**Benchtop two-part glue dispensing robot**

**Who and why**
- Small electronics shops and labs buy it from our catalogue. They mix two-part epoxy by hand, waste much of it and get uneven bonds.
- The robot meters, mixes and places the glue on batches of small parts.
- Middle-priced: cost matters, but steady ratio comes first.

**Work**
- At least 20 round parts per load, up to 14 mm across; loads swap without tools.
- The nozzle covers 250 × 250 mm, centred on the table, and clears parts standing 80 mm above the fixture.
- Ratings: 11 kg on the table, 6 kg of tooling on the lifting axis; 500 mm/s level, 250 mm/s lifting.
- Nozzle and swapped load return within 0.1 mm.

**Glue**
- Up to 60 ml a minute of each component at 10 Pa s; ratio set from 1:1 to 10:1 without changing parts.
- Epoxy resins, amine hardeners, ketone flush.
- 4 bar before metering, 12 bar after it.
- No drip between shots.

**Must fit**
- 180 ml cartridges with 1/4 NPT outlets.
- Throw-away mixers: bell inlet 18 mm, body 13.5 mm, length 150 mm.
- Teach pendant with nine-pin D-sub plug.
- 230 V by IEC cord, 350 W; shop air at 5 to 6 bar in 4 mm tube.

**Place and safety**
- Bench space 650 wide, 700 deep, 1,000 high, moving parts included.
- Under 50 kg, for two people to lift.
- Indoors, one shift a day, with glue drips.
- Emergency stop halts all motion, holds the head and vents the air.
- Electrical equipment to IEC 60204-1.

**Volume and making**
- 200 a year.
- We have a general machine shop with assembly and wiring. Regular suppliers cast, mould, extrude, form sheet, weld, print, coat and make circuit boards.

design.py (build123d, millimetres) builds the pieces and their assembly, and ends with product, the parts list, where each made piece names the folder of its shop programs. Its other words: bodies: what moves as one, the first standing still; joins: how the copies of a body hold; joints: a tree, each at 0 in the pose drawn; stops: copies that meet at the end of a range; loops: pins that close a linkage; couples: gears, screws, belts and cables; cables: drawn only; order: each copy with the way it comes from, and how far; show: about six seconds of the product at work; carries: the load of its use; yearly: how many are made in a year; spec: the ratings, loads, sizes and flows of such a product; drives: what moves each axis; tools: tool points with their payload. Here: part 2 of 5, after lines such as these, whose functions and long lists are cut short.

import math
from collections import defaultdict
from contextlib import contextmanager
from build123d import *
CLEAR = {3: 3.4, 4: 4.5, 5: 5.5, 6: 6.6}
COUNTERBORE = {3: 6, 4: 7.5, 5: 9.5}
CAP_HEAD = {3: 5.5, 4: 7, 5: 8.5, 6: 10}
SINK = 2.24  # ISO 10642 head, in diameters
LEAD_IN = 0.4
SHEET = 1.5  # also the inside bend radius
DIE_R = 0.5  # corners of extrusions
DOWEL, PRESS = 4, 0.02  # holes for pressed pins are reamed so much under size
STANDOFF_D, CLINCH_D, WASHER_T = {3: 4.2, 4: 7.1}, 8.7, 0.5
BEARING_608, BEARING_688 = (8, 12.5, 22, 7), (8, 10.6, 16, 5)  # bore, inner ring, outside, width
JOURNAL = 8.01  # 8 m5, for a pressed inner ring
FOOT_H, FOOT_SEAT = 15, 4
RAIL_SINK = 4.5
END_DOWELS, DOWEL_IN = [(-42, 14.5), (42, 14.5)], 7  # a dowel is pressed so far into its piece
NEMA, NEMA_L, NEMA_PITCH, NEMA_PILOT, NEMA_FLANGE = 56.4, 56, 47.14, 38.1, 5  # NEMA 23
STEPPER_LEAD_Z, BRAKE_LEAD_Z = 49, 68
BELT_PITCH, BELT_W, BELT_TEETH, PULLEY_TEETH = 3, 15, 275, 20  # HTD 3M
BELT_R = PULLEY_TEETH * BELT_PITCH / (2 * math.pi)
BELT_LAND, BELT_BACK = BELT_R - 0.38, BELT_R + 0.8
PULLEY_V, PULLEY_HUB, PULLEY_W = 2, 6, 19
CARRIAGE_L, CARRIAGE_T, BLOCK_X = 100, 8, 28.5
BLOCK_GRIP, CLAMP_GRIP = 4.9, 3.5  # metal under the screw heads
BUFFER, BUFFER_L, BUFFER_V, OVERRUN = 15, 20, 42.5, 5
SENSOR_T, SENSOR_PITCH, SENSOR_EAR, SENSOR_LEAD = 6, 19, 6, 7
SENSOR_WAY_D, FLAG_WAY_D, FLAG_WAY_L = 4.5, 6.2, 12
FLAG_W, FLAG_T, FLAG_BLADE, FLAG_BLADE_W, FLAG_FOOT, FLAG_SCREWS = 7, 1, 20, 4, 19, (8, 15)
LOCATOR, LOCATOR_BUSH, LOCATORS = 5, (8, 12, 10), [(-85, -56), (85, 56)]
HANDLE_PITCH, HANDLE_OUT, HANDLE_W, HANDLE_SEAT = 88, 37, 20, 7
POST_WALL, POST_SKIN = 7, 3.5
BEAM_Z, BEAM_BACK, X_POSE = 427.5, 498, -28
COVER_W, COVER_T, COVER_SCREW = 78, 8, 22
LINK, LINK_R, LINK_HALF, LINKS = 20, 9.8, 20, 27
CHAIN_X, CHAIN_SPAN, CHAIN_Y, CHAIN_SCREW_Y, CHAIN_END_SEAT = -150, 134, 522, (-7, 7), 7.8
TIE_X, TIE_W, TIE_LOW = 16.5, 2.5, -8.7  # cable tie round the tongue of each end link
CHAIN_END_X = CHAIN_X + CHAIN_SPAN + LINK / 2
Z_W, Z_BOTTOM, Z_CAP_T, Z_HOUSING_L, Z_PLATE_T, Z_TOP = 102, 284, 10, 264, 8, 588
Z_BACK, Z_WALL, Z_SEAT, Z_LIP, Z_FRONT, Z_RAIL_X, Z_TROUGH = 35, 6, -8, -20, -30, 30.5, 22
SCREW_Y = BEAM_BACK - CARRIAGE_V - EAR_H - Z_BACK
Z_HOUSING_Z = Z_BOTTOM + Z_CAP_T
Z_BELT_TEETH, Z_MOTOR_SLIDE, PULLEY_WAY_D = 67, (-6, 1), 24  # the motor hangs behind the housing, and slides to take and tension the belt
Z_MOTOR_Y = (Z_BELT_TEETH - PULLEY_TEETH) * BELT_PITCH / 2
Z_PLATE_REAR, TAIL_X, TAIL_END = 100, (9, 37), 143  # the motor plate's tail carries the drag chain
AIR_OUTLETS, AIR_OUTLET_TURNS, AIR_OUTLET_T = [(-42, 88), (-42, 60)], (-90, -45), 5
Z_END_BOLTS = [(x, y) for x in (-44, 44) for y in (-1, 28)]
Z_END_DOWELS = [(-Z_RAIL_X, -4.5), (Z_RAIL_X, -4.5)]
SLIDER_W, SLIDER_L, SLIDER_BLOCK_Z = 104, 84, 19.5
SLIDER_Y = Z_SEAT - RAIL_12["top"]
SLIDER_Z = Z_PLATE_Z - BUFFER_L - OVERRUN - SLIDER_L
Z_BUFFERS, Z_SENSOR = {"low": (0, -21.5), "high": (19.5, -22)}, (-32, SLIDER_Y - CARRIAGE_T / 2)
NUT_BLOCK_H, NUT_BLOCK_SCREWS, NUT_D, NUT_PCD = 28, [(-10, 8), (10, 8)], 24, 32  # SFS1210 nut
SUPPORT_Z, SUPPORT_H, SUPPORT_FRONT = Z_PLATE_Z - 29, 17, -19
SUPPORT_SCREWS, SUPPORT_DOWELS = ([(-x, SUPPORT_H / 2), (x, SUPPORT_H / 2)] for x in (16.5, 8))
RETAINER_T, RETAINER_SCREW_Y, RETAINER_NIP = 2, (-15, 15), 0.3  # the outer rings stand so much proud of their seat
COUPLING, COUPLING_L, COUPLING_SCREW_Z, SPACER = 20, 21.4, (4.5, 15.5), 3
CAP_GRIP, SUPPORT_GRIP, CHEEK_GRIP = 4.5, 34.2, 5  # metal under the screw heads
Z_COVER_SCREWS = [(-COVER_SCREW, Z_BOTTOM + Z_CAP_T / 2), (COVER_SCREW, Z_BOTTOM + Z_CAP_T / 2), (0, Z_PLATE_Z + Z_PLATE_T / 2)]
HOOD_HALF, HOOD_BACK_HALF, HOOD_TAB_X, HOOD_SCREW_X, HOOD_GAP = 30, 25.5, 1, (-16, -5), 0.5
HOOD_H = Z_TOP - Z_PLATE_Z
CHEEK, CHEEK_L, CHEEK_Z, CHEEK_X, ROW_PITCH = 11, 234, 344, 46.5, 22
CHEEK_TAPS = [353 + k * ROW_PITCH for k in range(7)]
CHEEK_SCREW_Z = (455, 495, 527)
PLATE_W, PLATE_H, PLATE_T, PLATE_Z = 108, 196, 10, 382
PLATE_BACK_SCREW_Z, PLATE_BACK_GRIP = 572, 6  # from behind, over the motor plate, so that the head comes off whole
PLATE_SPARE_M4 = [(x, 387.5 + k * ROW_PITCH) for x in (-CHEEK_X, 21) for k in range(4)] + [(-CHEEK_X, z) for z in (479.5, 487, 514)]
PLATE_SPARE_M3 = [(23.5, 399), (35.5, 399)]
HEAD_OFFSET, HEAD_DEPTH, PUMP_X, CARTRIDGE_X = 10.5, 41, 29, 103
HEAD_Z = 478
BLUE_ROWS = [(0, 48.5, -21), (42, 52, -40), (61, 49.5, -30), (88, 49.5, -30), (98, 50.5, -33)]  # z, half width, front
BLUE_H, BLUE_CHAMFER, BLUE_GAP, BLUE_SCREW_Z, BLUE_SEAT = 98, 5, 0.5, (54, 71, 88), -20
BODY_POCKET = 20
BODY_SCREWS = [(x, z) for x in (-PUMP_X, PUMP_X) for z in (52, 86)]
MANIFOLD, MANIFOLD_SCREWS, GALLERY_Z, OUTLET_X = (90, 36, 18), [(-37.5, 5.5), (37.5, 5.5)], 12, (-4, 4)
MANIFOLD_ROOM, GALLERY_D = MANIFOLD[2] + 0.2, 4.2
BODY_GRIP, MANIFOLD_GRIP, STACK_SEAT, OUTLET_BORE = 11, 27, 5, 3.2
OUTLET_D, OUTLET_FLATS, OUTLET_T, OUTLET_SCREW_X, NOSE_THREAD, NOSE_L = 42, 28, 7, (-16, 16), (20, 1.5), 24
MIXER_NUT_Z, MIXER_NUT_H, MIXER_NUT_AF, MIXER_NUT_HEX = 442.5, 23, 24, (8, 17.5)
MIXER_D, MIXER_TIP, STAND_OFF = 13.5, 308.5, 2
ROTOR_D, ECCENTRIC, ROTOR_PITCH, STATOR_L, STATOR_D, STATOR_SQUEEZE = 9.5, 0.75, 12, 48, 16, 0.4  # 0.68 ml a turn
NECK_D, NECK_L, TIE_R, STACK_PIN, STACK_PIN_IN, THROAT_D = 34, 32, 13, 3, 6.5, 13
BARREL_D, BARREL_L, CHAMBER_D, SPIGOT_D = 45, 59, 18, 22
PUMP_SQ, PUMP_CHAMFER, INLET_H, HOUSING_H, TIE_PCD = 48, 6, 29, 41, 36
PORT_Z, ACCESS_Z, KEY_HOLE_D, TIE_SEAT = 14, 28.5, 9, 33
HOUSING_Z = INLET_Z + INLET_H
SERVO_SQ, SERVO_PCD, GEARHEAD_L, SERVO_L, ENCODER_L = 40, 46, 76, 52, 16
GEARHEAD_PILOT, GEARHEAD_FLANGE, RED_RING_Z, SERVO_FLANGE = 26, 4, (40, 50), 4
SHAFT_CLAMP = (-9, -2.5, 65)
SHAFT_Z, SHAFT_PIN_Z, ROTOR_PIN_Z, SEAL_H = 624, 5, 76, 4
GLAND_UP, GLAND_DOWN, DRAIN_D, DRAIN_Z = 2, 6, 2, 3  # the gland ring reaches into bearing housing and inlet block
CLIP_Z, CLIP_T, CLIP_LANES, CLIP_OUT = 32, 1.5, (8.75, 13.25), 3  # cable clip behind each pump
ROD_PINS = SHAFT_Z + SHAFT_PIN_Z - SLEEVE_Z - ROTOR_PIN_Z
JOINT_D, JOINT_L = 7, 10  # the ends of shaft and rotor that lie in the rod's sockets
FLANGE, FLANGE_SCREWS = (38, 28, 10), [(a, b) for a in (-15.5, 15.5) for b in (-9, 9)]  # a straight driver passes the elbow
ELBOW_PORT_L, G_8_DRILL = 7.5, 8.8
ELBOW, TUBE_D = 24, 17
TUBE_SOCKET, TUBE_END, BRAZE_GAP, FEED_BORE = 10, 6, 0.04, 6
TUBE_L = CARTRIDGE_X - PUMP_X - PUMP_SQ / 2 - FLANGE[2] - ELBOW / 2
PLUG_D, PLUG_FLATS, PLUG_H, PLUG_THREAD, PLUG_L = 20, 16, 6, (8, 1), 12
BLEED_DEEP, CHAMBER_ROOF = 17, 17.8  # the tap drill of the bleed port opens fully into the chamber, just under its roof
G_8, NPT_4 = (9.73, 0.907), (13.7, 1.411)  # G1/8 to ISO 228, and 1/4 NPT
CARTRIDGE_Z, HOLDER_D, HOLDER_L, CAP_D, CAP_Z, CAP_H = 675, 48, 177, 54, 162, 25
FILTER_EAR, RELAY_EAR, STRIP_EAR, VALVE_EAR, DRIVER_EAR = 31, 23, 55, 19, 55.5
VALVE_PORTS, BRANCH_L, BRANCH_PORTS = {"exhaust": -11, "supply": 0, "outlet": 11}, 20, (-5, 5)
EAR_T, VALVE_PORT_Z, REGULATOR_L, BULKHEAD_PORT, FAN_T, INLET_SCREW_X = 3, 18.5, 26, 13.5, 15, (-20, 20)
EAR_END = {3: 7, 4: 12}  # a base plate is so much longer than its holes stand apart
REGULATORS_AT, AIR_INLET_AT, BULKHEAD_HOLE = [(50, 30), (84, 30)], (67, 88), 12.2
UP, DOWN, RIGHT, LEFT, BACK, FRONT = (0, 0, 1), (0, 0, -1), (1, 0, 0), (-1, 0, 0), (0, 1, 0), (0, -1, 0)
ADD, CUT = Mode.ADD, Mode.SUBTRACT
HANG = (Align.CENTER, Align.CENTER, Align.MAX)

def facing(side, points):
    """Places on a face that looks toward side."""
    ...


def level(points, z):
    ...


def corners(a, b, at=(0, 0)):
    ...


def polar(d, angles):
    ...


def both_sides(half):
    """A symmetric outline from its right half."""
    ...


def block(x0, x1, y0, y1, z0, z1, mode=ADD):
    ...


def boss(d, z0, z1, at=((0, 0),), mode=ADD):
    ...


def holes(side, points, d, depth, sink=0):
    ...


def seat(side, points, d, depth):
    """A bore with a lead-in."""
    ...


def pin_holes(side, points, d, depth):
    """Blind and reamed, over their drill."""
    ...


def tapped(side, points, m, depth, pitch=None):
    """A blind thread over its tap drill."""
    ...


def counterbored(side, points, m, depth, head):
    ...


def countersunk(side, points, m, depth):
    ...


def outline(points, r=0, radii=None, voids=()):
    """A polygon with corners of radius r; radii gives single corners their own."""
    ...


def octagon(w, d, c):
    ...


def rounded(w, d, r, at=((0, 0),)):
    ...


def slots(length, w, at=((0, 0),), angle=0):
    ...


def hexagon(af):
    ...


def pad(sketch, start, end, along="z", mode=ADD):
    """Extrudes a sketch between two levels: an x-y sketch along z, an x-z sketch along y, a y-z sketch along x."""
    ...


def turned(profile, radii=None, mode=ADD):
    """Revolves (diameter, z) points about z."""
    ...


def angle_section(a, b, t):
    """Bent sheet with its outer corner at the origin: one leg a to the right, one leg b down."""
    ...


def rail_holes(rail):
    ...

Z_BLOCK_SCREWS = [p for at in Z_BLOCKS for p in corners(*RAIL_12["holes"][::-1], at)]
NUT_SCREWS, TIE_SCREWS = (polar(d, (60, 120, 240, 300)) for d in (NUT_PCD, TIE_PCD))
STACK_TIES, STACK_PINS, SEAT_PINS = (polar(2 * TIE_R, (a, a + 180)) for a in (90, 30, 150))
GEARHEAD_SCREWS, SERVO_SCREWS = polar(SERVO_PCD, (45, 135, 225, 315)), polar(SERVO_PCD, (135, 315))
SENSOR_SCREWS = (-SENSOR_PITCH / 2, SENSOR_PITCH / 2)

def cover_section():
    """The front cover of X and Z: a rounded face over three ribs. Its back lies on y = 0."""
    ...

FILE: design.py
def make_z_motor_plate():
    t, (left, right), (near, far) = Z_PLATE_T, TAIL_X, Z_MOTOR_SLIDE
    motor = (0, Z_MOTOR_Y + (near + far) / 2)
    with BuildPart() as plate:
        front = both_sides([(Z_W / 2, Z_FRONT + 1.6), (COVER_W / 2, Z_FRONT + 1.6), (COVER_W / 2 - 4, Z_FRONT)])  # clears the cheeks
        rear = [(-Z_W / 2, Z_PLATE_REAR), (left, Z_PLATE_REAR), (left, TAIL_END), (right, TAIL_END), (right, Z_BACK + Z_W / 2 - right), (Z_W / 2, Z_BACK)]
        pad(outline(front + rear, DIE_R, {front[1]: 8, front[4]: 8, **dict.fromkeys(rear[:5], 6.5)}), 0, t)
        pad(rounded(40, 70, 6.5, [(-HOOD_HALF - 22, Z_PLATE_REAR - 20)]), AIR_OUTLET_T, t, mode=CUT)  # seat of the air outlets
        holes(UP, level(AIR_OUTLETS, t), BULKHEAD_HOLE, t)
        holes(UP, [(0, 0, t)], PULLEY_WAY_D, t)
        for w, at in ((NEMA_PILOT + 0.1, [motor]), (CLEAR[4], corners(NEMA_PITCH, NEMA_PITCH, motor))):
            pad(slots(w + far - near, w, at, 90), 0, t, mode=CUT)
        holes(UP, level([Z_BUFFERS["high"]], t), 4, t)
        counterbored(UP, level(Z_END_BOLTS, t), 5, t, t - CAP_GRIP)
        seat(DOWN, level(Z_END_DOWELS, 0), STACK_PIN + 0.05, t)
        holes(UP, [(Z_SENSOR[0] + x, Z_SENSOR[1] + SENSOR_EAR, t) for x in SENSOR_SCREWS], 3, t)
        holes(UP, [(Z_SENSOR[0], Z_SENSOR[1] + SENSOR_LEAD, t)], SENSOR_WAY_D, t)
        holes(UP, level([Z_SENSOR], t), FLAG_WAY_D, t)
        holes(UP, [(CHAIN_END_X - X_POSE, CHAIN_Y - SCREW_Y + y, t) for y in CHAIN_SCREW_Y], 3, t)
        tapped(FRONT, [(0, Z_FRONT, t / 2)], 3, 7)
        tapped(BACK, [(x, Z_PLATE_REAR, t / 2) for x in HOOD_SCREW_X], 3, 5.5)
    return plate.part


def make_z_cover():
    with BuildPart() as cover:
        pad(cover_section(), 0, Z_TOP - Z_BOTTOM)
        countersunk(FRONT, [(x, -COVER_T, z - Z_BOTTOM) for x, z in Z_COVER_SCREWS], 3, COVER_T)
    return cover.part


def make_z_hood():
    """Lid, two sides and back of one sheet over the Z belt; the outside of its back lies on y = 0."""
    depth, low = Z_PLATE_REAR - Z_FRONT + SHEET - HOOD_GAP, Z_PLATE_T + HOOD_GAP
    with BuildPart() as hood:
        half = [(HOOD_HALF, HOOD_H), (HOOD_HALF, low), (HOOD_HALF - SHEET, low), (HOOD_HALF - SHEET, HOOD_H - SHEET)]
        pad(outline(both_sides(half), radii={(s * x, z): r for s in (-1, 1) for (x, z), r in ((half[0], 2 * SHEET), (half[3], SHEET))}), -depth, -5, "y")
        extrude(Plane((0, 0, HOOD_H), FRONT, LEFT) * angle_section(depth, HOOD_H, SHEET), amount=HOOD_BACK_HALF, both=True)
        block(HOOD_TAB_X, HOOD_HALF, -SHEET, 0, 0, low, CUT)  # clears the motor plate's tail
        holes(BACK, [(x, 0, Z_PLATE_T / 2) for x in HOOD_SCREW_X], CLEAR[3], SHEET)
    return hood.part


def make_screw_support():
    """Holds the pair of angular contact bearings that the ball screw hangs in."""
    back, top = Z_BACK - Z_WALL, SUPPORT_H - RETAINER_NIP
    with BuildPart() as support:
        block(0.3 - Z_TROUGH, Z_TROUGH - 0.3, back - SUPPORT_GRIP, back, 0, top)
        block(-12.5, 12.5, SUPPORT_FRONT, back, 0, top)
        seat(UP, [(0, 0, top)], BEARING_608[2], 2 * BEARING_608[3] - RETAINER_NIP)
        holes(UP, [(0, 0, top)], 17, top)
        tapped(UP, [(0, y, top) for y in RETAINER_SCREW_Y], 3, 7)
        holes(BACK, [(x, back, z) for x, z in SUPPORT_SCREWS], CLEAR[4], SUPPORT_GRIP)
        pin_holes(BACK, [(x, back, z) for x, z in SUPPORT_DOWELS], DOWEL - PRESS, DOWEL_IN + 1)
    return support.part


def make_bearing_retainer():
    with BuildPart() as retainer:
        pad(rounded(28, 38, 6), 0, RETAINER_T)
        holes(DOWN, [(0, 0, 0)], 18, RETAINER_T)
        holes(DOWN, [(0, y, 0) for y in RETAINER_SCREW_Y], CLEAR[3], RETAINER_T)
    return retainer.part


def make_nut_block():
    with BuildPart() as nut:
        block(-16, 16, SLIDER_Y, 20, 0, NUT_BLOCK_H)
        seat(UP, [(0, 0, NUT_BLOCK_H)], NUT_D, NUT_BLOCK_H)
        tapped(UP, level(NUT_SCREWS, NUT_BLOCK_H), 4, 8)
        tapped(FRONT, [(x, SLIDER_Y, z) for x, z in NUT_BLOCK_SCREWS], 4, 8)
    return nut.part


def make_z_slider():
    face = lambda points: [(x, -CARRIAGE_T, z) for x, z in points]
    with BuildPart() as slider:
        block(-SLIDER_W / 2, SLIDER_W / 2, -CARRIAGE_T, 0, 0, SLIDER_L)
        counterbored(FRONT, face(Z_BLOCK_SCREWS), 3, CARRIAGE_T, CARRIAGE_T - BLOCK_GRIP)
        counterbored(FRONT, face(NUT_BLOCK_SCREWS), 4, CARRIAGE_T, CARRIAGE_T - CLAMP_GRIP)
        holes(FRONT, face([(s * CHEEK_X, z - SLIDER_Z) for s in (-1, 1) for z in CHEEK_SCREW_Z]), 4, CARRIAGE_T)
        tapped(UP, [(Z_SENSOR[0] + x, -CARRIAGE_T / 2, SLIDER_L) for x in FLAG_SCREWS], 3, 4.8)
    return slider.part


def make_cheek():
    with BuildPart() as cheek:
        block(-CHEEK / 2, CHEEK / 2, -CHEEK, 0, 0, CHEEK_L)
        holes(FRONT, [(0, -CHEEK, z - CHEEK_Z) for z in CHEEK_TAPS], 4, CHEEK)
        counterbored(FRONT, [(0, -CHEEK, z - CHEEK_Z) for z in CHEEK_SCREW_Z], 4, CHEEK, CHEEK - CHEEK_GRIP)
        counterbored(BACK, [(0, 0, PLATE_BACK_SCREW_Z - CHEEK_Z)], 4, CHEEK, CHEEK - PLATE_BACK_GRIP)
    return cheek.part


def make_head_plate():
    face = lambda points: [(x, -PLATE_T, z - PLATE_Z) for x, z in points]
    with BuildPart() as plate:
        pad(rounded(PLATE_W, PLATE_H, 1, [(0, PLATE_H / 2)]), -PLATE_T, 0, "y")
        counterbored(FRONT, face([(s * CHEEK_X, z) for s in (-1, 1) for z in CHEEK_TAPS[2:6]]), 4, PLATE_T, PLATE_T - CHEEK_GRIP)
        tapped(BACK, [(s * CHEEK_X, 0, PLATE_BACK_SCREW_Z - PLATE_Z) for s in (-1, 1)], 4, 7.1)
        holes(FRONT, face(PLATE_SPARE_M4), 4, PLATE_T)
        holes(FRONT, face(PLATE_SPARE_M3), 3, PLATE_T)
        holes(FRONT, face([(HEAD_OFFSET + x, HEAD_Z + z) for x, z in BODY_SCREWS]), 5, PLATE_T)
    return plate.part


# ================================================================ head
def pump_beds():
    """Room for both pump necks and the manifold, half in the clamp body and half in the blue cover."""
    boss(NECK_D, MANIFOLD[2], BLUE_H, [(-PUMP_X, 0), (PUMP_X, 0)], CUT)
    pad(rounded(MANIFOLD[0] + 2.4, MANIFOLD[1] + 0.5, 3.2, [(0, -0.25)]), 0, MANIFOLD_ROOM, mode=CUT)


def make_clamp_body():
    with BuildPart() as body:
        pad(outline(both_sides([(w, z) for z, w, _ in BLUE_ROWS])), BLUE_GAP, HEAD_DEPTH, "y")
        pump_beds()
        for w, h, at in ((40, 86, [(0, 49)]), (20, 30, [(-34, 28), (34, 28)]), (20, 18, [(-34, 69), (34, 69)])):  # lightening pockets
            pad(rounded(w, h, 5.5, at), HEAD_DEPTH - BODY_POCKET, HEAD_DEPTH, "y", CUT)
        counterbored(FRONT, [(x, 0, z) for x, z in BODY_SCREWS], 5, HEAD_DEPTH, HEAD_DEPTH - BODY_GRIP)
        tapped(FRONT, [(0, BLUE_GAP, z) for z in BLUE_SCREW_Z], 5, 11.5)
        tapped(FRONT, [(x, MANIFOLD[1] / 2, z) for x, z in MANIFOLD_SCREWS], 4, 10)
    return body.part


def make_blue_cover():
    """The front half of the pump clamp; its skirt covers the manifold."""
    c = BLUE_CHAMFER
    with BuildPart() as cover:
        loft([Plane.XY.offset(z) * outline(both_sides([(w, 0), (w, front + c), (w - c, front)])) for z, w, front in BLUE_ROWS], ruled=True)
        pump_beds()
        holes(BACK, [(0, 0, z) for z in BLUE_SCREW_Z], CLEAR[5], -BLUE_SEAT)
        holes(BACK, [(0, BLUE_SEAT, z) for z in BLUE_SCREW_Z], 9.5, 20)
    return cover.part


def make_manifold():
    """Leads the two streams to the nose, each in a gallery of its own."""
    w, d, h = MANIFOLD
    with BuildPart() as manifold:
        pad(octagon(w, d, 3), 0, h)
        for s in (-1, 1):
            holes(UP, [(s * PUMP_X, 0, h)], THROAT_D, 1.5)
            holes(UP, [(s * PUMP_X, 0, h)], 3.5, h - GALLERY_Z)
            holes((s, 0, 0), [(s * w / 2, 0, GALLERY_Z)], GALLERY_D, w / 2 - OUTLET_X[1] + 1.8)
            holes((s, 0, 0), [(s * w / 2, 0, GALLERY_Z)], 5, 6.5)
            counterbored(DOWN, [(s * PUMP_X + x, y, 0) for x, y in STACK_TIES], 4, h, STACK_SEAT)
            pin_holes(UP, [(s * PUMP_X + x, y, h) for x, y in SEAT_PINS], STACK_PIN + 0.1, 4.5)
        holes(DOWN, [(x, 0, 0) for x in OUTLET_X], OUTLET_BORE, GALLERY_Z)
        holes(DOWN, [(x, 0, 0) for x in OUTLET_X], 6.6, 1.2)  # O-ring seats
        tapped(DOWN, [(x, 0, 0) for x in OUTLET_SCREW_X], 3, 6)
        counterbored(FRONT, [(x, -d / 2, z) for x, z in MANIFOLD_SCREWS], 4, d, d - MANIFOLD_GRIP)
    return manifold.part


NOSE_PROFILE = [(0, -NOSE_L), (13, -NOSE_L), (14, 0.5 - NOSE_L), (14, -20), (18, -20), (20, -19), (20, -10), (17.6, -10), (17.6, -OUTLET_T),
                (OUTLET_D, -OUTLET_T), (OUTLET_D, 0), (0, 0)]


def make_outlet_nose():
    with BuildPart() as nose:
        turned(NOSE_PROFILE)
        block(-OUTLET_D, OUTLET_D, -OUTLET_FLATS / 2, OUTLET_FLATS / 2, -NOSE_L, 0, Mode.INTERSECT)
        holes(UP, [(x, 0, 0) for x in OUTLET_X], OUTLET_BORE, NOSE_L)
        counterbored(DOWN, [(x, 0, -OUTLET_T) for x in OUTLET_SCREW_X], 3, OUTLET_T, OUTLET_T - CLAMP_GRIP)
    return nose.part


NUT_OUTSIDE = [(17, 0), (23.8, MIXER_NUT_HEX[0] - 1), (23.8, MIXER_NUT_HEX[0]), (27.4, MIXER_NUT_HEX[0] + 1), (27.4, MIXER_NUT_HEX[1] - 1),
               (23.8, MIXER_NUT_HEX[1]), (23.8, MIXER_NUT_H - 0.5), (22.8, MIXER_NUT_H)]
NUT_BORE, NUT_MOUTH, NUT_SEAT, NUT_THREAD_L = 18.5, 14, 7, 9


def make_mixer_nut():
    d, low = NOSE_THREAD[0], MIXER_NUT_H - NUT_THREAD_L
    with BuildPart() as nut:
        turned([*NUT_OUTSIDE, (d, MIXER_NUT_H), (d, low), (NUT_BORE, low), (NUT_BORE, NUT_SEAT), (NUT_MOUTH, NUT_SEAT), (NUT_MOUTH, 0)])
        pad(hexagon(MIXER_NUT_AF), 0, MIXER_NUT_H, mode=Mode.INTERSECT)
    return nut.part


def stator_bore(start=0, turns=4, under=STATOR_SQUEEZE):
    """A slot that twists once in two rotor pitches, so much under the rotor's size."""
    slot = Location((0, 0, start), (0, 0, 180 * start / ROTOR_PITCH)) * slots(4 * ECCENTRIC + ROTOR_D - under, ROTOR_D - under).face()
    return Solid.extrude_linear_with_rotation(slot, (0, 0, start), (0, 0, turns * ROTOR_PITCH), turns * 180)


STATOR_SEAT, STATOR_NIP = (20, 1.6), 0.4  # each end has a rim 2 thick, squeezed 20% into the hollow inside it
SLEEVE_FOOT = [(STATOR_SEAT[0], 0), STATOR_SEAT, (STATOR_D + 2 * LEAD_IN, STATOR_SEAT[1]), (STATOR_D, STATOR_SEAT[1] + LEAD_IN)]
SLEEVE_TOP = [(d, STATOR_L - z) for d, z in SLEEVE_FOOT]

STATOR_END = [(0, STATOR_NIP), (15.4, STATOR_NIP), (16.6, -STATOR_NIP), (19.4, -STATOR_NIP), *SLEEVE_FOOT]
STATOR_PROFILE = STATOR_END + [(d, STATOR_L - z) for d, z in reversed(STATOR_END)]


def make_stator():
    """Vulcanised into its sleeve, which backs it from end to end; its rims seal on manifold and barrel."""
    with BuildPart() as stator:
        turned(STATOR_PROFILE)
        add(stator_bore(-ROTOR_PITCH / 4, 4.5), mode=CUT)
    return stator.part


ROTOR_L, ROTOR_SHANK, ROTOR_TOP = STATOR_L + 2, 7.9, ROTOR_PIN_Z + 4.5
ROTOR_HEAD = [(0, ROTOR_L), (ROTOR_SHANK, ROTOR_L), (ROTOR_SHANK, ROTOR_TOP - JOINT_L - 1), (JOINT_D, ROTOR_TOP - JOINT_L), (JOINT_D, ROTOR_TOP - 0.5),
              (JOINT_D - 1, ROTOR_TOP), (0, ROTOR_TOP)]


def make_rotor():
    with BuildPart() as rotor:
        with BuildSketch(mode=Mode.PRIVATE) as lobe:
            with Locations((ECCENTRIC, 0)):
                Circle(ROTOR_D / 2)
        add(Solid.extrude_linear_with_rotation(lobe.face(), (0, 0, 0), (0, 0, ROTOR_L), 360 * ROTOR_L / ROTOR_PITCH))
        turned(ROTOR_HEAD)
        holes(FRONT, [(0, -4, ROTOR_PIN_Z)], ROD_PIN - PRESS, 8)
    return rotor.part


ROD_D, ROD_WAIST, ROD_END, ROD_SOCKET, ROD_PIN, ROD_PIN_L, ROD_EYE = 13, 9, 5, (JOINT_D + 1, 11), 3, 12, 3.04
ROD_PROFILE = [(ROD_D - 1, -ROD_END), (ROD_D, 0.5 - ROD_END), (ROD_D, 9), (ROD_WAIST, 15), (ROD_WAIST, ROD_PINS - 15), (ROD_D, ROD_PINS - 9),
               (ROD_D, ROD_PINS + ROD_END - 0.5), (ROD_D - 1, ROD_PINS + ROD_END)]


def make_connecting_rod(eye=ROD_EYE):
    """Its hardened eyes swing on two parallel pins and slide along them: so the rotor orbits, with under 1 degree of lost motion."""
    with BuildPart() as rod:
        turned([(0, -ROD_END), *ROD_PROFILE, (0, ROD_PINS + ROD_END)])
        holes(DOWN, [(0, 0, -ROD_END)], *ROD_SOCKET)
        holes(UP, [(0, 0, ROD_PINS + ROD_END)], *ROD_SOCKET)
        holes(FRONT, [(0, -ROD_D / 2, z) for z in (0, ROD_PINS)], eye, ROD_D)
    return rod.part


BOOT_MOUTH, BOOT_NECK = ROD_D - 0.7, ROTOR_SHANK - 0.4  # stretched by over 5%
BOOT_INSIDE = [(BOOT_MOUTH, 6), (BOOT_MOUTH, -ROD_END), (BOOT_NECK, -7.5), (BOOT_NECK, -11)]
BOOT_OUTSIDE = [(ROD_D + 1.4, 6), (ROD_D + 1.4, -ROD_END - 0.4), (10.4, -7.5), (10.4, -11)]


def make_joint_boot():
    """Stretched over a pin joint, it keeps silicone grease in and glue out."""
    with BuildPart() as boot:
        turned(BOOT_INSIDE + BOOT_OUTSIDE[::-1])
    return boot.part


SHAFT_COLLAR_Z = HOUSING_Z + GLAND_UP - SHAFT_Z
SHAFT_L, SHAFT_FLAT, SHAFT_FLAT_Y = SHAFT_COLLAR_Z + 22, 8, 3.5
SHAFT_PROFILE = [(0, 0), (JOINT_D - 1, 0), (JOINT_D, 0.5), (JOINT_D, JOINT_L + 0.5), (8, JOINT_L + 2),  # the seal's lip passes clear of the pin hole
                 (8, SHAFT_COLLAR_Z - 2.5), (10, SHAFT_COLLAR_Z - 2.5), (10, SHAFT_COLLAR_Z), (JOURNAL, SHAFT_COLLAR_Z),
                 (JOURNAL, SHAFT_COLLAR_Z + 11), (7.97, SHAFT_COLLAR_Z + 12), (7.97, SHAFT_L - 0.4), (7.2, SHAFT_L), (0, SHAFT_L)]


def make_drive_shaft():
    with BuildPart() as shaft:
        turned(SHAFT_PROFILE)
        block(-4, 4, SHAFT_FLAT_Y, 4, SHAFT_L - SHAFT_FLAT, SHAFT_L, CUT)  # for the coupling's set screw
        holes(FRONT, [(0, -4, SHAFT_PIN_Z)], ROD_PIN - PRESS, 8)
    return shaft.part


GLAND_H = GLAND_UP + GLAND_DOWN
GLAND_PROFILE = [(15.3, 0), (15.96, 0.4), (15.96, GLAND_H - 0.4), (15.3, GLAND_H), (12.5, GLAND_H), (12.5, 0)]
GLAND_GROOVE = (14.5, DRAIN_Z - 1.5, DRAIN_Z + 1.5)


def make_gland_ring():
    """Centres the bearing housing on the inlet block and backs the seal; its holes and groove lead a leak to the drain."""
    d, low, high = GLAND_GROOVE
    with BuildPart() as ring:
        turned([*GLAND_PROFILE[:2], (GLAND_PROFILE[1][0], low), (d, low), (d, high), (GLAND_PROFILE[1][0], high), *GLAND_PROFILE[2:]])
        holes(BACK, [(0, d / 2, DRAIN_Z)], DRAIN_D, d)
    return ring.part


def make_stator_sleeve():
    with BuildPart() as sleeve:
        turned([(NECK_D, 0), (NECK_D, STATOR_L), *SLEEVE_TOP, *SLEEVE_FOOT[::-1]])
        holes(UP, level(STACK_TIES, STATOR_L), CLEAR[4], STATOR_L)
        pin_holes(UP, level(STACK_PINS, STATOR_L), STACK_PIN - PRESS, 8)
        pin_holes(DOWN, level(SEAT_PINS, 0), STACK_PIN - PRESS, 8)
    return sleeve.part


BARREL_TOP = NECK_L + BARREL_L
BARREL_OUTSIDE = [(NECK_D - 1, 0), (NECK_D, 0.5), (NECK_D, NECK_L), (BARREL_D, NECK_L), (BARREL_D, BARREL_TOP), (SPIGOT_D - 0.05, BARREL_TOP),
                  (SPIGOT_D - 0.05, BARREL_TOP + 1.7), (SPIGOT_D - 0.65, BARREL_TOP + 2)]
CHAMBER_FLOOR = 3.5


def make_barrel():
    """The feed chamber."""
    with BuildPart() as barrel:
        turned([*BARREL_OUTSIDE, (CHAMBER_D, BARREL_TOP + 2), (CHAMBER_D, CHAMBER_FLOOR), (THROAT_D, CHAMBER_FLOOR - 0.9), (THROAT_D, 0)])
        tapped(UP, level(TIE_SCREWS, BARREL_TOP), 4, 10)
        tapped(DOWN, level(STACK_TIES, 0), 4, 10.5)
        pin_holes(DOWN, level(STACK_PINS, 0), STACK_PIN + 0.1, 4.5)
    return barrel.part


def make_right_inlet_block():
    half = PUMP_SQ / 2
    with BuildPart() as inlet:
        pad(octagon(PUMP_SQ, PUMP_SQ, PUMP_CHAMFER), 0, INLET_H)
        seat(UP, [(0, 0, INLET_H)], BEARING_688[2], GLAND_DOWN + SEAL_H)
        holes(UP, [(0, 0, INLET_H)], 10, INLET_H)
        holes(DOWN, [(0, 0, 0)], CHAMBER_D - 1, CHAMBER_ROOF)
        seat(DOWN, [(0, 0, 0)], SPIGOT_D, 3.6)  # barrel spigot and O-ring
        holes(UP, level(TIE_SCREWS, INLET_H), CLEAR[4], INLET_H)
        holes(RIGHT, [(half, 0, PORT_Z)], FEED_BORE, half)
        tapped(RIGHT, [(half, a, PORT_Z + b) for a, b in FLANGE_SCREWS], 3, 7)
        holes(FRONT, [(0, -half, PORT_Z)], 11.6, 1.2)  # bleed port with its O-ring seat
        tapped(FRONT, [(0, -half, PORT_Z)], PLUG_THREAD[0], PLUG_L + 1.6, PLUG_THREAD[1])
        holes(FRONT, [(0, -half, PORT_Z)], PLUG_THREAD[0] - PLUG_THREAD[1], BLEED_DEEP)
        holes(BACK, [(0, half, INLET_H - GLAND_DOWN + DRAIN_Z)], DRAIN_D, half)  # leak drain behind the seal
    return inlet.part


def make_left_inlet_block():
    with BuildPart() as inlet:
        mirror(make_right_inlet_block(), Plane.YZ)
    return inlet.part


def make_bearing_housing():
    shoulder = GLAND_UP + 2 * BEARING_688[3]
    with BuildPart() as housing:
        pad(octagon(PUMP_SQ, PUMP_SQ, PUMP_CHAMFER), 0, HOUSING_H)
        seat(DOWN, [(0, 0, 0)], BEARING_688[2], shoulder)
        holes(DOWN, [(0, 0, 0)], 13, HOUSING_H)
        seat(UP, [(0, 0, HOUSING_H)], GEARHEAD_PILOT, HOUSING_H - shoulder - 2)
        counterbored(UP, level(TIE_SCREWS, HOUSING_H), 4, HOUSING_H, HOUSING_H - TIE_SEAT)
        tapped(UP, level(GEARHEAD_SCREWS, HOUSING_H), 3, 7)
        holes(FRONT, [(0, -PUMP_SQ / 2, ACCESS_Z)], KEY_HOLE_D, PUMP_SQ / 2)  # key hole for the coupling
        holes(BACK, [(0, PUMP_SQ / 2, shoulder + SPACER + COUPLING_SCREW_Z[0])], 6, PUMP_SQ / 2)  # for its lower screw
        tapped(BACK, [(0, PUMP_SQ / 2, CLIP_Z)], 3, 6)
    return housing.part


PLUG_PROFILE = [(0, -PLUG_L), (6.6, -PLUG_L), (8, 0.7 - PLUG_L), (8, -3.5), (6.6, -3.5), (6.6, -1.5), (8, -1.5), (8, 0), (PLUG_D, 0), (PLUG_D, PLUG_H - 0.5),
                (PLUG_D - 1, PLUG_H), (0, PLUG_H)]


def make_bleed_plug():
    with BuildPart() as plug:
        turned(PLUG_PROFILE)
        block(-PLUG_FLATS / 2, PLUG_FLATS / 2, -PLUG_D, PLUG_D, -PLUG_D, PLUG_H, Mode.INTERSECT)
    return plug.part


def make_feed_flange():
    w, d, t = FLANGE
    with BuildPart() as flange:
        pad(octagon(w, d, 2.5), 0, t)
        holes(UP, [(0, 0, t)], TUBE_SOCKET, TUBE_END + 0.5)
        holes(UP, [(0, 0, t)], FEED_BORE, t)
        holes(DOWN, [(0, 0, 0)], 14, 1.2)  # O-ring seat
        holes(UP, level(FLANGE_SCREWS, t), CLEAR[3], t)
    return flange.part


TUBE_END_PROFILE = [(TUBE_SOCKET - 1, -TUBE_END), (TUBE_SOCKET - BRAZE_GAP, 0.5 - TUBE_END), (TUBE_SOCKET - BRAZE_GAP, 0), (TUBE_D, 0)]


def make_feed_tube():
    with BuildPart() as tube:
        turned([(FEED_BORE, -TUBE_END), *TUBE_END_PROFILE, *[(d, TUBE_L - z) for d, z in reversed(TUBE_END_PROFILE)], (FEED_BORE, TUBE_L + TUBE_END)])
    return tube.part


def make_elbow():
    half = ELBOW / 2
    with BuildPart() as elbow:
        pad(octagon(ELBOW, ELBOW, 0.6), -half, half)
        holes(LEFT, [(-half, 0, 0)], TUBE_SOCKET, TUBE_END + 0.5)
        holes(LEFT, [(-half, 0, 0)], FEED_BORE, half)
        holes(UP, [(0, 0, half)], G_8[0], ELBOW_PORT_L)
        holes(UP, [(0, 0, half)], G_8_DRILL, half + 5)
    return elbow.part


# ================================================================ bought: fasteners, bearings, seals
def make_cap_screw(m, length):
    head = CAP_HEAD[m]
    with BuildPart() as screw:
        turned([(0, -length), (0.8 * m, -length), (m, 0.1 * m - length), (m, 0), (head, 0), (head, 0.9 * m), (0.9 * head, m), (0, m)])
        pad(hexagon(0.8 * m), 0.45 * m, m, mode=CUT)
    return screw.part


def make_sunk_screw(m, length):
    with BuildPart() as screw:
        turned([(0, -length), (0.8 * m, -length), (m, 0.1 * m - length), (m, (1 - SINK) * m / 2), (SINK * m, 0), (0, 0)])
        pad(hexagon(0.62 * m), -0.44 * m, 0, mode=CUT)
    return screw.part


def make_pan_screw(m, length):
    head, high = {3: (5.6, 2.4), 4: (8, 3.1), 4.8: (9.1, 3.9)}[m]
    with BuildPart() as screw:
        turned([(0, -length), (0.8 * m, -length), (m, 0.1 * m - length), (m, 0), (head, 0), (head, high), (0, high)], {(head, high): 0.55 * high})
        block(-m / 2, m / 2, -m / 8, m / 8, 0.4 * high, high, CUT)
        block(-m / 8, m / 8, -m / 2, m / 2, 0.4 * high, high, CUT)
    return screw.part


def make_set_screw(m, length):
    with BuildPart() as screw:
        turned([(0, -length), (0.78 * m, -length), (m, 0.12 * m - length), (m, 0), (0, 0)])
        pad(hexagon(m / 2), -2, 0, mode=CUT)
    return screw.part


def make_nut(m, af, high):
    with BuildPart() as nut:
        pad(hexagon(af), 0, high)
        boss(m, 0, high, mode=CUT)
    return nut.part


def make_lock_nut(m):
    af, body, high = {3: (5.5, 2.4, 4), 4: (7, 3.2, 5), 8: (13, 6.8, 9.2)}[m]
    with BuildPart() as nut:
        pad(hexagon(af), 0, body)
        turned([(0, body), (0.94 * af, body), (0.8 * af, high), (0, high)])
        boss(m, 0, high, mode=CUT)
    return nut.part


def make_pin(d, length):
    with BuildPart() as pin:
        boss(d, 0, length)
        chamfer(pin.edges().filter_by(GeomType.CIRCLE), d / 10)
    return pin.part


def make_ring(bore, d, high):
    with BuildPart() as ring:
        turned([(bore, 0), (d, 0), (d, high), (bore, high)])
    return ring.part


def make_inner_ring(bore, race, d, high):
    return make_ring(bore, race, high)


def make_outer_ring(bore, race, d, high):
    with BuildPart() as ring:
        turned([(race + 0.4, 0), (d - 0.6, 0), (d, 0.3), (d, high - 0.3), (d - 0.6, high), (race + 0.4, high)])
    return ring.part


def make_o_ring(bore, cord):
    with BuildPart() as ring:
        Torus((bore + cord) / 2, cord / 2)
    return ring.part


def make_lip_seal():
    with BuildPart() as seal:
        turned([(16.15, 0), (16.15, SEAL_H), (9, SEAL_H), (7.8, 1.2), (8.3, 0.5), (10, 0.5), (11, 2.8), (13.5, 2.8), (13.5, 0)])
    return seal.part


def make_bushing(d, bore, length):
    """Two barbed fingers snap behind the wall."""
    with BuildPart() as bushing:
        turned([(bore, -length - 2.5), (d - 1, -length - 2.5), (d + 0.8, -length), (d - 0.2, -length), (d - 0.2, 0), (d + 3, 0), (d + 3, 1.5), (bore, 1.5)], {(bore, 1.5): 1})
        for s in (-1, 1):
            block(-d, d, s * 2, s * d, -length - 2.5, -length, CUT)
            block(-d, d, s * 2, s * 3, -length, 0, CUT)
    return bushing.part


def make_clinch_nut():
    with BuildPart() as nut:
        turned([(6, -0.9), (CLINCH_D, -0.9), (CLINCH_D, 0), (11, 0), (11, 4), (6, 4)])
    return nut.part


def make_toothed_washer():
    with BuildPart() as washer:
        turned([(4.3, 0), (8, 0), (8, WASHER_T), (4.3, WASHER_T)])
        boss(1.4, 0, WASHER_T, polar(8, range(20, 360, 45)), CUT)
    return washer.part


def make_locating_pin(relieved=False):
    """A cone finds the bush, and a land too short to jam locates it. The relieved pin bears along y only."""
    d = LOCATOR_BUSH[0] - 0.04
    with BuildPart() as pin:
        turned([(0, 0), (d, 0), (d, 1.2), (2.5, 6), (0, 6)], {(2.5, 6): 1.5})
        if relieved:
            pad(outline(both_sides([(0.8, -d / 2), (3.2, 0), (0.8, d / 2)])), 0, 6, mode=Mode.INTERSECT)
        turned([(0, -7), (LOCATOR - 1, -7), (LOCATOR, -6), (LOCATOR, 0), (0, 0)])
    return pin.part


def make_locating_bush():
    bore, d, high = LOCATOR_BUSH
    with BuildPart() as bush:
        turned([(bore, LEAD_IN), (bore + 2 * LEAD_IN, 0), (d, 0), (d, high - 1), (d - 0.6, high), (bore, high)])
    return bush.part


def make_hole_plug(d):
    with BuildPart() as plug:
        turned([(0, 0), (d - 2, 0), (d - 2, -6), (d - 0.8, -6), (d + 0.7, -POST_SKIN), (d - 0.2, -POST_SKIN), (d - 0.2, 0), (d + 2, 0), (d + 1, 0.7), (0, 0.7)])
        block(-0.8, 0.8, -d, d, -6, 0, CUT)
    return plug.part


def make_foot():
    with BuildPart() as foot:
        turned([(4.3, 0), (25, 0), (21, -FOOT_H), (10, -FOOT_H), (10, -FOOT_SEAT), (4.3, -FOOT_SEAT)], {(21, -FOOT_H): 2})
    return foot.part


def make_buffer():
    with BuildPart() as buffer:
        turned([(0, -6), (4, -6), (4, 0), (BUFFER, 0), (BUFFER, BUFFER_L), (0, BUFFER_L)], {(BUFFER, BUFFER_L): 1})
    return buffer.part


def make_handle():
    half = [(30, 28), (35, 0), (53, 0), (52, 17), (39, HANDLE_OUT)]
    with BuildPart() as handle:
        pad(outline(both_sides(half), 4, {(s * x, 0): 0 for s in (-1, 1) for x in (35, 53)}), -HANDLE_W / 2, HANDLE_W / 2, "y")
        fillet([e for e in handle.edges() if abs(e.center().Y) > HANDLE_W / 2 - 0.1 and e.center().Z > 1], 2)
        feet = [(s * HANDLE_PITCH / 2, 0, HANDLE_OUT) for s in (-1, 1)]
        counterbored(UP, feet, 5, HANDLE_OUT, HANDLE_OUT - HANDLE_SEAT)
    return handle.part


# ================================================================ bought: guides and drives
def rail_section(rail, play=0):
    w, h = rail["w"] / 2 + play, rail["h"]
    return outline(both_sides([(w, 0), (w, 0.45 * h), (w - 1, 0.58 * h), (w - 1, 0.68 * h), (w, 0.8 * h), (w, h + play)]))


def make_rail(rail):
    with BuildPart() as bar:
        pad(rail_section(rail), -rail["length"] / 2, rail["length"] / 2, "x")
        tops = [(x, 0, rail["h"]) for x in rail_holes(rail)]
        holes(UP, tops, 3.5, rail["h"])
        holes(UP, tops, 6, RAIL_SINK)
    return bar.part


def make_rail_block(rail):
    length, w = rail["block"]
    with BuildPart() as carriage:
        block(7 - length / 2, length / 2 - 7, -w / 2, w / 2, rail["gap"], rail["top"])
        block(-length / 2, length / 2, 0.3 - w / 2, w / 2 - 0.3, rail["gap"], rail["top"] - 0.4)  # end caps with wipers
        pad(rail_section(rail, 0.05), -length, length, "x", CUT)
        holes(UP, level(corners(*rail["holes"]), rail["top"]), 3, rail["deep"] + 0.5)
    return carriage.part


def stepper_body(z0, z1):
    flat, notch = NEMA / 2, NEMA_PITCH / 2 - 4.8
    half = [(notch, -flat), (notch, -notch), (flat, -notch), (flat, notch), (notch, notch), (notch, flat)]
    pad(outline(both_sides(half), 1, {p: 4 for p in corners(2 * notch, 2 * notch)}), z0, z1)


def make_stepper_caps():
    with BuildPart() as caps:
        pad(rounded(NEMA, NEMA, 4), -NEMA_FLANGE, 0)
        boss(NEMA_PILOT, 0, 1.6)
        boss(8.2, -NEMA_FLANGE, 1.6, mode=CUT)
        holes(UP, level(corners(NEMA_PITCH, NEMA_PITCH), 0), 5.1, NEMA_FLANGE)
        stepper_body(-NEMA_L, 14 - NEMA_L)
        pad(rounded(9, 8, 2, [(0, -STEPPER_LEAD_Z)]), -NEMA / 2 - 4, -NEMA / 2, "y")  # lead outlet
    return caps.part


def make_stepper_stator():
    with BuildPart() as stator:
        stepper_body(14 - NEMA_L, -NEMA_FLANGE)
        boss(36.4, 14 - NEMA_L, -NEMA_FLANGE, mode=CUT)
    return stator.part


def make_stepper_rotor():
    with BuildPart() as rotor:
        turned([(0, 14.2 - NEMA_L), (36, 14.2 - NEMA_L), (36, -NEMA_FLANGE - 0.2), (8, -NEMA_FLANGE - 0.2), (8, 20.5), (7, 21), (0, 21)])
        block(-4, 4, 3.5, 4, 2, 21, CUT)
    return rotor.part


def make_motor_brake():
    """On the back of the Z motor."""
    with BuildPart() as brake:
        turned([(0, -NEMA_L), (52, -NEMA_L), (52, -NEMA_L - 24), (0, -NEMA_L - 24)], {(52, -NEMA_L - 24): 2})
        pad(rounded(7, 7, 2, [(0, -BRAKE_LEAD_Z)]), -NEMA / 2 - 4, -24, "y")
    return brake.part


def toothed_wheel(z):
    boss(2 * BELT_LAND, z, z + PULLEY_W)
    boss(2.5, z, z + PULLEY_W, polar(2 * BELT_LAND, [k * 360 / PULLEY_TEETH for k in range(PULLEY_TEETH)]), CUT)
    for low in (z, z + PULLEY_W - 1.2):
        boss(23, low, low + 1.2)


def make_pulley(bore):
    with BuildPart() as pulley:
        toothed_wheel(PULLEY_HUB)
        boss(18, 0, PULLEY_HUB)
        seat(DOWN, [(0, 0, 0)], bore, PULLEY_HUB + PULLEY_W)
        holes(BACK, [(0, 9, PULLEY_HUB / 2)], 4, 9)
    return pulley.part


def make_idler():
    with BuildPart() as idler:
        toothed_wheel(0)
        turned([(0, 0), (9.2, 0), (9.2, 5.1), (7.2, 5.1), (7.2, PULLEY_W - 5.1), (9.2, PULLEY_W - 5.1), (9.2, PULLEY_W), (0, PULLEY_W)], mode=CUT)
    return idler.part


def make_idler_core():
    """The inner rings of the idler's two ball bearings with their spacer."""
    with BuildPart() as core:
        turned([(5, -0.45), (9, -0.45), (9, 5), (7, 5), (7, PULLEY_W - 5), (9, PULLEY_W - 5), (9, PULLEY_W + 0.45), (5, PULLEY_W + 0.45)])
    return core.part


def make_belt(count):
    """Round the motor pulley at the origin and a like wheel."""
    span, wrap = (count - PULLEY_TEETH) * BELT_PITCH / 2, math.pi * BELT_R

    def point(s, r):
        second, s = divmod(s % (2 * span + 2 * wrap), span + wrap)
        turn = max(s - span, 0) / BELT_R
        x, y = -min(s, span) - r * math.sin(turn), r * math.cos(turn)
        return (-span - x, -y) if second else (x, y)

    tooth = [(-1.0, 0), (-0.5, 1.1), (0.5, 1.1), (1.0, 0)]  # round teeth
    with BuildPart() as belt:
        back = slots(span + 2 * BELT_BACK, 2 * BELT_BACK, [(-span / 2, 0)]).wire()
        teeth = Wire.make_polygon([point(k * BELT_PITCH + s, BELT_LAND - h) for k in range(count) for s, h in tooth])
        extrude(Face(back, [teeth]), amount=BELT_W, dir=UP, clean=False)
    return belt.part


BALL_THREAD_L = SUPPORT_Z + SUPPORT_H - 2 * BEARING_608[3] - Z_HOUSING_Z
BALL_SHOULDER = Z_HOUSING_L + PULLEY_V
BALL_SCREW_L = BALL_SHOULDER + 19


def make_ball_screw():
    with BuildPart() as screw:
        turned([(0, -7.5), (7, -7.5), (JOURNAL, -7), (JOURNAL, 0), (12, 0), (12, BALL_THREAD_L), (8, BALL_THREAD_L), (8, BALL_SHOULDER), (6, BALL_SHOULDER),
                (6, BALL_SCREW_L - 0.4), (5.2, BALL_SCREW_L), (0, BALL_SCREW_L)])
        block(-3, 3, 2.5, 3, BALL_SHOULDER + 0.5, BALL_SCREW_L, CUT)
    return screw.part


def make_ball_nut():
    with BuildPart() as nut:
        turned([(12.2, -10), (40, -10), (40, 0), (NUT_D - 0.04, 0), (NUT_D - 0.04, 29.2), (NUT_D - 1.6, 30), (12.2, 30)])
        block(-15, 15, -20, 20, -10, 30, Mode.INTERSECT)
        holes(UP, level(NUT_SCREWS, 0), CLEAR[4], 10)
    return nut.part


def make_coupling():
    with BuildPart() as coupling:
        boss(COUPLING, 0, COUPLING_L)
        seat(DOWN, [(0, 0, 0)], 8, COUPLING_L)
        seat(UP, [(0, 0, COUPLING_L)], 8, COUPLING_L / 2)
        for z in (8.5, COUPLING_L - 8.8):  # seams
            turned([(COUPLING - 2, z), (COUPLING, z), (COUPLING, z + 0.3), (COUPLING - 2, z + 0.3)], mode=CUT)
        holes(BACK, [(0, COUPLING / 2, COUPLING_SCREW_Z[0])], 4, COUPLING / 2)
        holes(FRONT, [(0, -COUPLING / 2, COUPLING_SCREW_Z[1])], 4, COUPLING / 2)
    return coupling.part


def make_gearhead_case():
    """The output flange lies on z = 0."""
    with BuildPart() as case:
        pad(octagon(SERVO_SQ, SERVO_SQ, 1), 0, RED_RING_Z[0])
        pad(rounded(14, 14, 3.5, corners(SERVO_SQ, SERVO_SQ)), GEARHEAD_FLANGE, RED_RING_Z[0], mode=CUT)  # flutes for the flange screws
        pad(outline(polar(80, (45, 135, 225, 315)), voids=[polar(55.5, (45, 135, 225, 315))]), 24.7, 25.3, mode=CUT)  # seam of the ring gear
        boss(GEARHEAD_PILOT - 0.04, -2, 0)
        holes(DOWN, level(GEARHEAD_SCREWS, 0), CLEAR[3], GEARHEAD_FLANGE)
        pad(octagon(SERVO_SQ, SERVO_SQ, 1), RED_RING_Z[1], GEARHEAD_L)
        turned([(0, -2), (12.2, -2), (12.2, 23.8), (30, 23.8), (30, RED_RING_Z[0]), (27, RED_RING_Z[0]), (27, GEARHEAD_L - 3), (30, GEARHEAD_L - 3),
                (30, GEARHEAD_L), (0, GEARHEAD_L)], mode=CUT)
        holes(UP, level(SERVO_SCREWS, GEARHEAD_L), 4, 10)
        holes(BACK, [SHAFT_CLAMP], 7, SERVO_SQ / 2)  # key hole for the shaft clamp
    return case.part


def make_gearhead_ring():
    with BuildPart() as ring:
        pad(octagon(SERVO_SQ, SERVO_SQ, 1), *RED_RING_Z)
        boss(5.5, RED_RING_Z[0] - 2.5, RED_RING_Z[0], GEARHEAD_SCREWS)  # heads of the case screws
        boss(14.2, *RED_RING_Z, mode=CUT)
    return ring.part


def make_gearhead_output():
    """Planet carrier and shaft."""
    with BuildPart() as carrier:
        turned([(0, -15), (7, -15), (8, -14.5), (8, -2), (12, -2), (12, 24), (29, 24), (29, 39.8), (7, 39.8), (7, 28), (0, 28)])
        block(-4, 4, -4, -3.5, -15, -5, CUT)
    return carrier.part


def make_gearhead_input():
    """Shaft clamp and sun wheel."""
    with BuildPart() as sun:
        turned([(0, 29), (6, 29), (6, 40.2), (14, 40.2), (14, 50.2), (25, 50.2), (25, 70), (8, 70), (8, 50.5), (0, 50.5)])
        block(-13, 0, -0.4, 0.4, 51, 70, CUT)
        holes(BACK, [SHAFT_CLAMP], COUNTERBORE[3], 12)
        holes(FRONT, [SHAFT_CLAMP], CLEAR[3], 2.5)
        holes(FRONT, [SHAFT_CLAMP], 3, 14)
    return sun.part


def servo_body(z0, z1):
    pad(octagon(SERVO_SQ, SERVO_SQ, 1), z0, z1)
    pad(rounded(16, 16, 4, [(-SERVO_SQ / 2, SERVO_SQ / 2), (SERVO_SQ / 2, -SERVO_SQ / 2)]), max(z0, SERVO_FLANGE), z1, mode=CUT)


def make_servo_case():
    """The flange lies on z = 0, the shaft points down."""
    with BuildPart() as case:
        servo_body(0, SERVO_L)
        boss(29.96, -2.5, 0)
        holes(DOWN, level(SERVO_SCREWS, 0), CLEAR[4], SERVO_FLANGE)
        turned([(0, -2.5), (8.2, -2.5), (8.2, 9.8), (18.6, 9.8), (18.6, 44.2), (0, 44.2)], mode=CUT)
    return case.part


def make_servo_encoder():
    """Encoder cap with the encoder and power plugs on its +x side."""
    top = SERVO_L + ENCODER_L
    with BuildPart() as cap:
        servo_body(SERVO_L, top)
        boss(30, top, top + 1.5)
        boss(4.5, top, top + 2.2, polar(SERVO_SQ + 2, (45, 225)))  # heads of the cap's screws
        pad(outline([(20, 53), (31, 53), (30, top - 1), (20, top - 1)], radii={(30, top - 1): 5}), -9, 9, "y")
        pad(outline([(20, 26), (30, 26), (31, 44), (27, 53), (20, 53)], radii={(30, 26): 2, (31, 44): 8}), -11, 0, "y")
    return cap.part


def make_servo_rotor():
    with BuildPart() as rotor:
        turned([(0, -25), (7, -25), (8, -24.5), (8, 10), (18, 10), (18, 44), (0, 44)])
    return rotor.part


def link_features(bars):
    """Pins at the origin, eyes one pitch on."""
    for s in (-1, 1):
        inner, mid, outer = (s * y for y in (LINK_HALF - 6, LINK_HALF - 3, LINK_HALF))
        for x, y0, y1 in ((0, inner, mid - s * 0.1), (LINK, mid + s * 0.1, outer)):
            with Locations(*facing(BACK, [(x, max(y0, y1), 0)])):
                Cylinder(LINK_R, abs(y1 - y0), align=HANG)
            block(x, LINK / 2, y0, y1, -LINK_R, LINK_R)
        block(LINK / 2 - 3, LINK / 2 + 3, inner, outer, -LINK_R, LINK_R)
        holes((0, s, 0), [(0, outer, 0)], 2 * LINK_R + 0.3, 3.1)
        holes((0, -s, 0), [(LINK, inner, 0)], 2 * LINK_R + 0.3, 3.1)
        holes((0, s, 0), [(LINK, outer, 0)], 6.3, 3)
        with Locations(*facing((0, s, 0), [(0, outer, 0)])):
            Cylinder(3, 3.1, align=HANG)
    for s in bars:
        block(LINK / 2 - 2.5, LINK / 2 + 2.5, -inner, inner, s * (LINK_R - 2), s * LINK_R)


def make_chain_link():
    with BuildPart() as link:
        link_features((-1, 1))
    return link.part


def make_chain_end():
    with BuildPart() as end:
        link_features(())
        block(LINK / 2 - 5, LINK / 2 + 5, 6 - LINK_HALF, LINK_HALF - 6, -LINK_R - 0.2, -CHAIN_END_SEAT)
        block(LINK / 2 + 4, TIE_X + 2.5, -11, 11, TIE_LOW, TIE_LOW + 2.5)  # tongue
        block(TIE_X + 1.4, TIE_X + 2.5, -11, 11, -LINK_R, TIE_LOW)
        countersunk(UP, [(LINK / 2, y, -CHAIN_END_SEAT) for y in CHAIN_SCREW_Y], 3, 4)
    return end.part


def make_cable_tie():
    """Round the tongue of an end link and the bundle on it."""
    w, h, t = 26.2, 14, 0.8
    with BuildPart() as tie:
        pad(rounded(w + 2 * t, h + 2 * t, 2 + t, [(0, h / 2)]), -TIE_W / 2, TIE_W / 2, "x")
        pad(rounded(w, h, 2, [(0, h / 2)]), -TIE_W / 2, TIE_W / 2, "x", CUT)
        block(-2.3, 2.3, -2.3, 2.3, h, h + 3.8)
    return tie.part


def make_cable_clip():
    """The screw stands at the origin; the loop takes two cables along y."""
    length, at = CLIP_LANES[1] - CLIP_LANES[0] + 2 * CLIP_OUT, [(sum(CLIP_LANES) / 2, CLIP_OUT)]
    with BuildPart() as clip:
        block(-4.5, CLIP_LANES[0], -4.75, 4.75, 0, CLIP_T)
        pad(slots(length, 2 * CLIP_OUT, at), -4.75, 4.75, "y")
        pad(slots(length - CLIP_T, 2 * CLIP_OUT - CLIP_T, at), -4.75, 4.75, "y", CUT)
        holes(DOWN, [(0, 0, 0)], CLEAR[3], CLIP_T)
    return clip.part


# ================================================================ bought: fluid parts
def make_nipple():
    """The top of the hexagon lies on z = 0."""
    with BuildPart() as nipple:
        turned([(0, -20), (G_8[0], -20), (G_8[0], -14), (14, -14), (14, -7), (NPT_4[0], -7), (NPT_4[0], 10), (0, 10)])
        pad(hexagon(16), -7, 0)
        boss(FEED_BORE, -20, 10, mode=CUT)
    return nipple.part


def make_cartridge():
    with BuildPart() as cartridge:
        turned([(NPT_4[0], 0), (18, 0), (18, 10), (43, 10), (43, HOLDER_L), (40.4, HOLDER_L), (40.4, 12), (NPT_4[0], 12)], {(43, 10): 10, (40.4, 12): 9})
    return cartridge.part


def make_piston():
    with BuildPart() as piston:
        turned([(0, 0), (40.4, 0), (40.4, 22), (38, 22), (38, 1.5), (0, 1.5)], {(40.4, 0): 9, (38, 1.5): 8})
    return piston.part


def make_holder():
    with BuildPart() as holder:
        turned([(19, 7), (HOLDER_D, 7), (HOLDER_D, HOLDER_L - 1), (43.4, HOLDER_L - 1), (43.4, 10), (19, 10)], {(HOLDER_D, 7): 12, (43.4, 10): 10})
    return holder.part


def make_holder_cap():
    low = HOLDER_L - CAP_Z
    with BuildPart() as cap:
        turned([(HOLDER_D, 0), (CAP_D, 0), (CAP_D, CAP_H), (5, CAP_H), (5, CAP_H - 6), (36, CAP_H - 6), (36, low - 6), (40.4, low - 6), (40.4, low), (HOLDER_D, low)],
               {(CAP_D, CAP_H): 2, (CAP_D, 0): 1})
    return cap.part


def make_air_fitting():
    with BuildPart() as fitting:
        turned([(0, -4), (5, -4), (5, 0), (11, 0), (11, 12), (8, 12), (8, 14), (12, 14), (12, 15.5), (0, 15.5)])
        pad(hexagon(12), 0, 5)
        turned([(0, -4), (2.5, -4), (2.5, 2), (4, 2), (4, 15.5), (0, 15.5)], mode=CUT)
    return fitting.part

def make_mixer_tube():
    """The tip lies on z = 0; the bell is clamped between nose and nut."""
    low, top = MIXER_NUT_Z + NUT_SEAT - MIXER_TIP, HEAD_Z - 20 - MIXER_TIP
    with BuildPart() as tube:
        turned([(2.5, 0), (5, 0), (MIXER_D, 23), (MIXER_D, low), (18, low), (18, top), (14, top), (14, top - 5), (10, low), (10, 23)])
    return tube.part


def make_mixer_elements():
    """Twelve blades, twisted left and right in turn."""
    with BuildPart() as elements:
        for k in range(12):
            blade = Location((0, 0, 23 + 9.6 * k), (0, 0, 90 * k)) * outline(both_sides([(4.9, -0.5), (4.9, 0.5)])).face()
            add(Solid.extrude_linear_with_rotation(blade, blade.center(), (0, 0, 9.6), 180 * (-1) ** k))
    return elements.part


def make_bulkhead_elbow():
    """The flange lies on the panel at z = 0; the inner tube comes from -x."""
    with BuildPart() as elbow:
        turned([(0, -16.5), (11, -16.5), (11, -9), (12, -9), (12, 0), (11, 0), (11, 10), (8, 10), (8, 12), (0, 12)])
        pad(hexagon(14), 0, 3)
        boss(4, -15, 12, mode=CUT)
        holes(LEFT, [(-6, 0, -BULKHEAD_PORT)], 4.2, 6)
    return elbow.part


def make_regulator():
    """The body lies behind the panel's inside at z = 0, with both tube ports in its end."""
    with BuildPart() as regulator:
        pad(rounded(24, 24, 3), -REGULATOR_L, 0)
        turned([(0, 0), (12, 0), (12, 8), (11, 8), (11, 24), (0, 24)], {(11, 24): 1.5})
        holes(DOWN, [(x, 0, -REGULATOR_L) for x in (-6, 6)], 4.2, 10)
    return regulator.part


def make_air_valve():
    """Three tube ports in the +y end, the coil at -y."""
    with BuildPart() as valve:
        block(-VALVE_EAR - 4, VALVE_EAR + 4, -6, 6, 0, EAR_T)
        block(-15, 15, -10, 20, 0, 26)
        block(-11, 11, -38, -10, 2, 24)
        holes(UP, [(s * VALVE_EAR, 0, EAR_T) for s in (-1, 1)], CLEAR[3], EAR_T)
        holes(BACK, [(x, 20, VALVE_PORT_Z) for x in VALVE_PORTS.values()], 4.2, 10)
    return valve.part


def make_silencer():
    with BuildPart() as silencer:
        turned([(2.5, -10), (4.2, -10), (4.2, 0), (9, 0), (9, 18), (0, 18), (0, 15), (2.5, 15)], {(9, 18): 1})
    return silencer.part


def make_air_branch():
    """A stem for the valve's port, and two tube ports."""
    with BuildPart() as branch:
        pad(slots(20, 10), 0, BRANCH_L)
        boss(4.2, -10, 0)
        boss(2.5, -10, 4, mode=CUT)
        pad(slots(12.5, 2.5), 3, 6, mode=CUT)
        holes(UP, [(x, 0, BRANCH_L) for x in BRANCH_PORTS], 4.2, BRANCH_L - 5)
    return branch.part


# ================================================================ bought: electrics
def eared(w, ear, m=3):
    """A unit's base plate, with a screw hole at each end along y."""
    pad(rounded(w, 2 * ear + EAR_END[m], 2), 0, EAR_T)
    holes(UP, [(0, s * ear, EAR_T) for s in (-1, 1)], CLEAR[m], EAR_T)
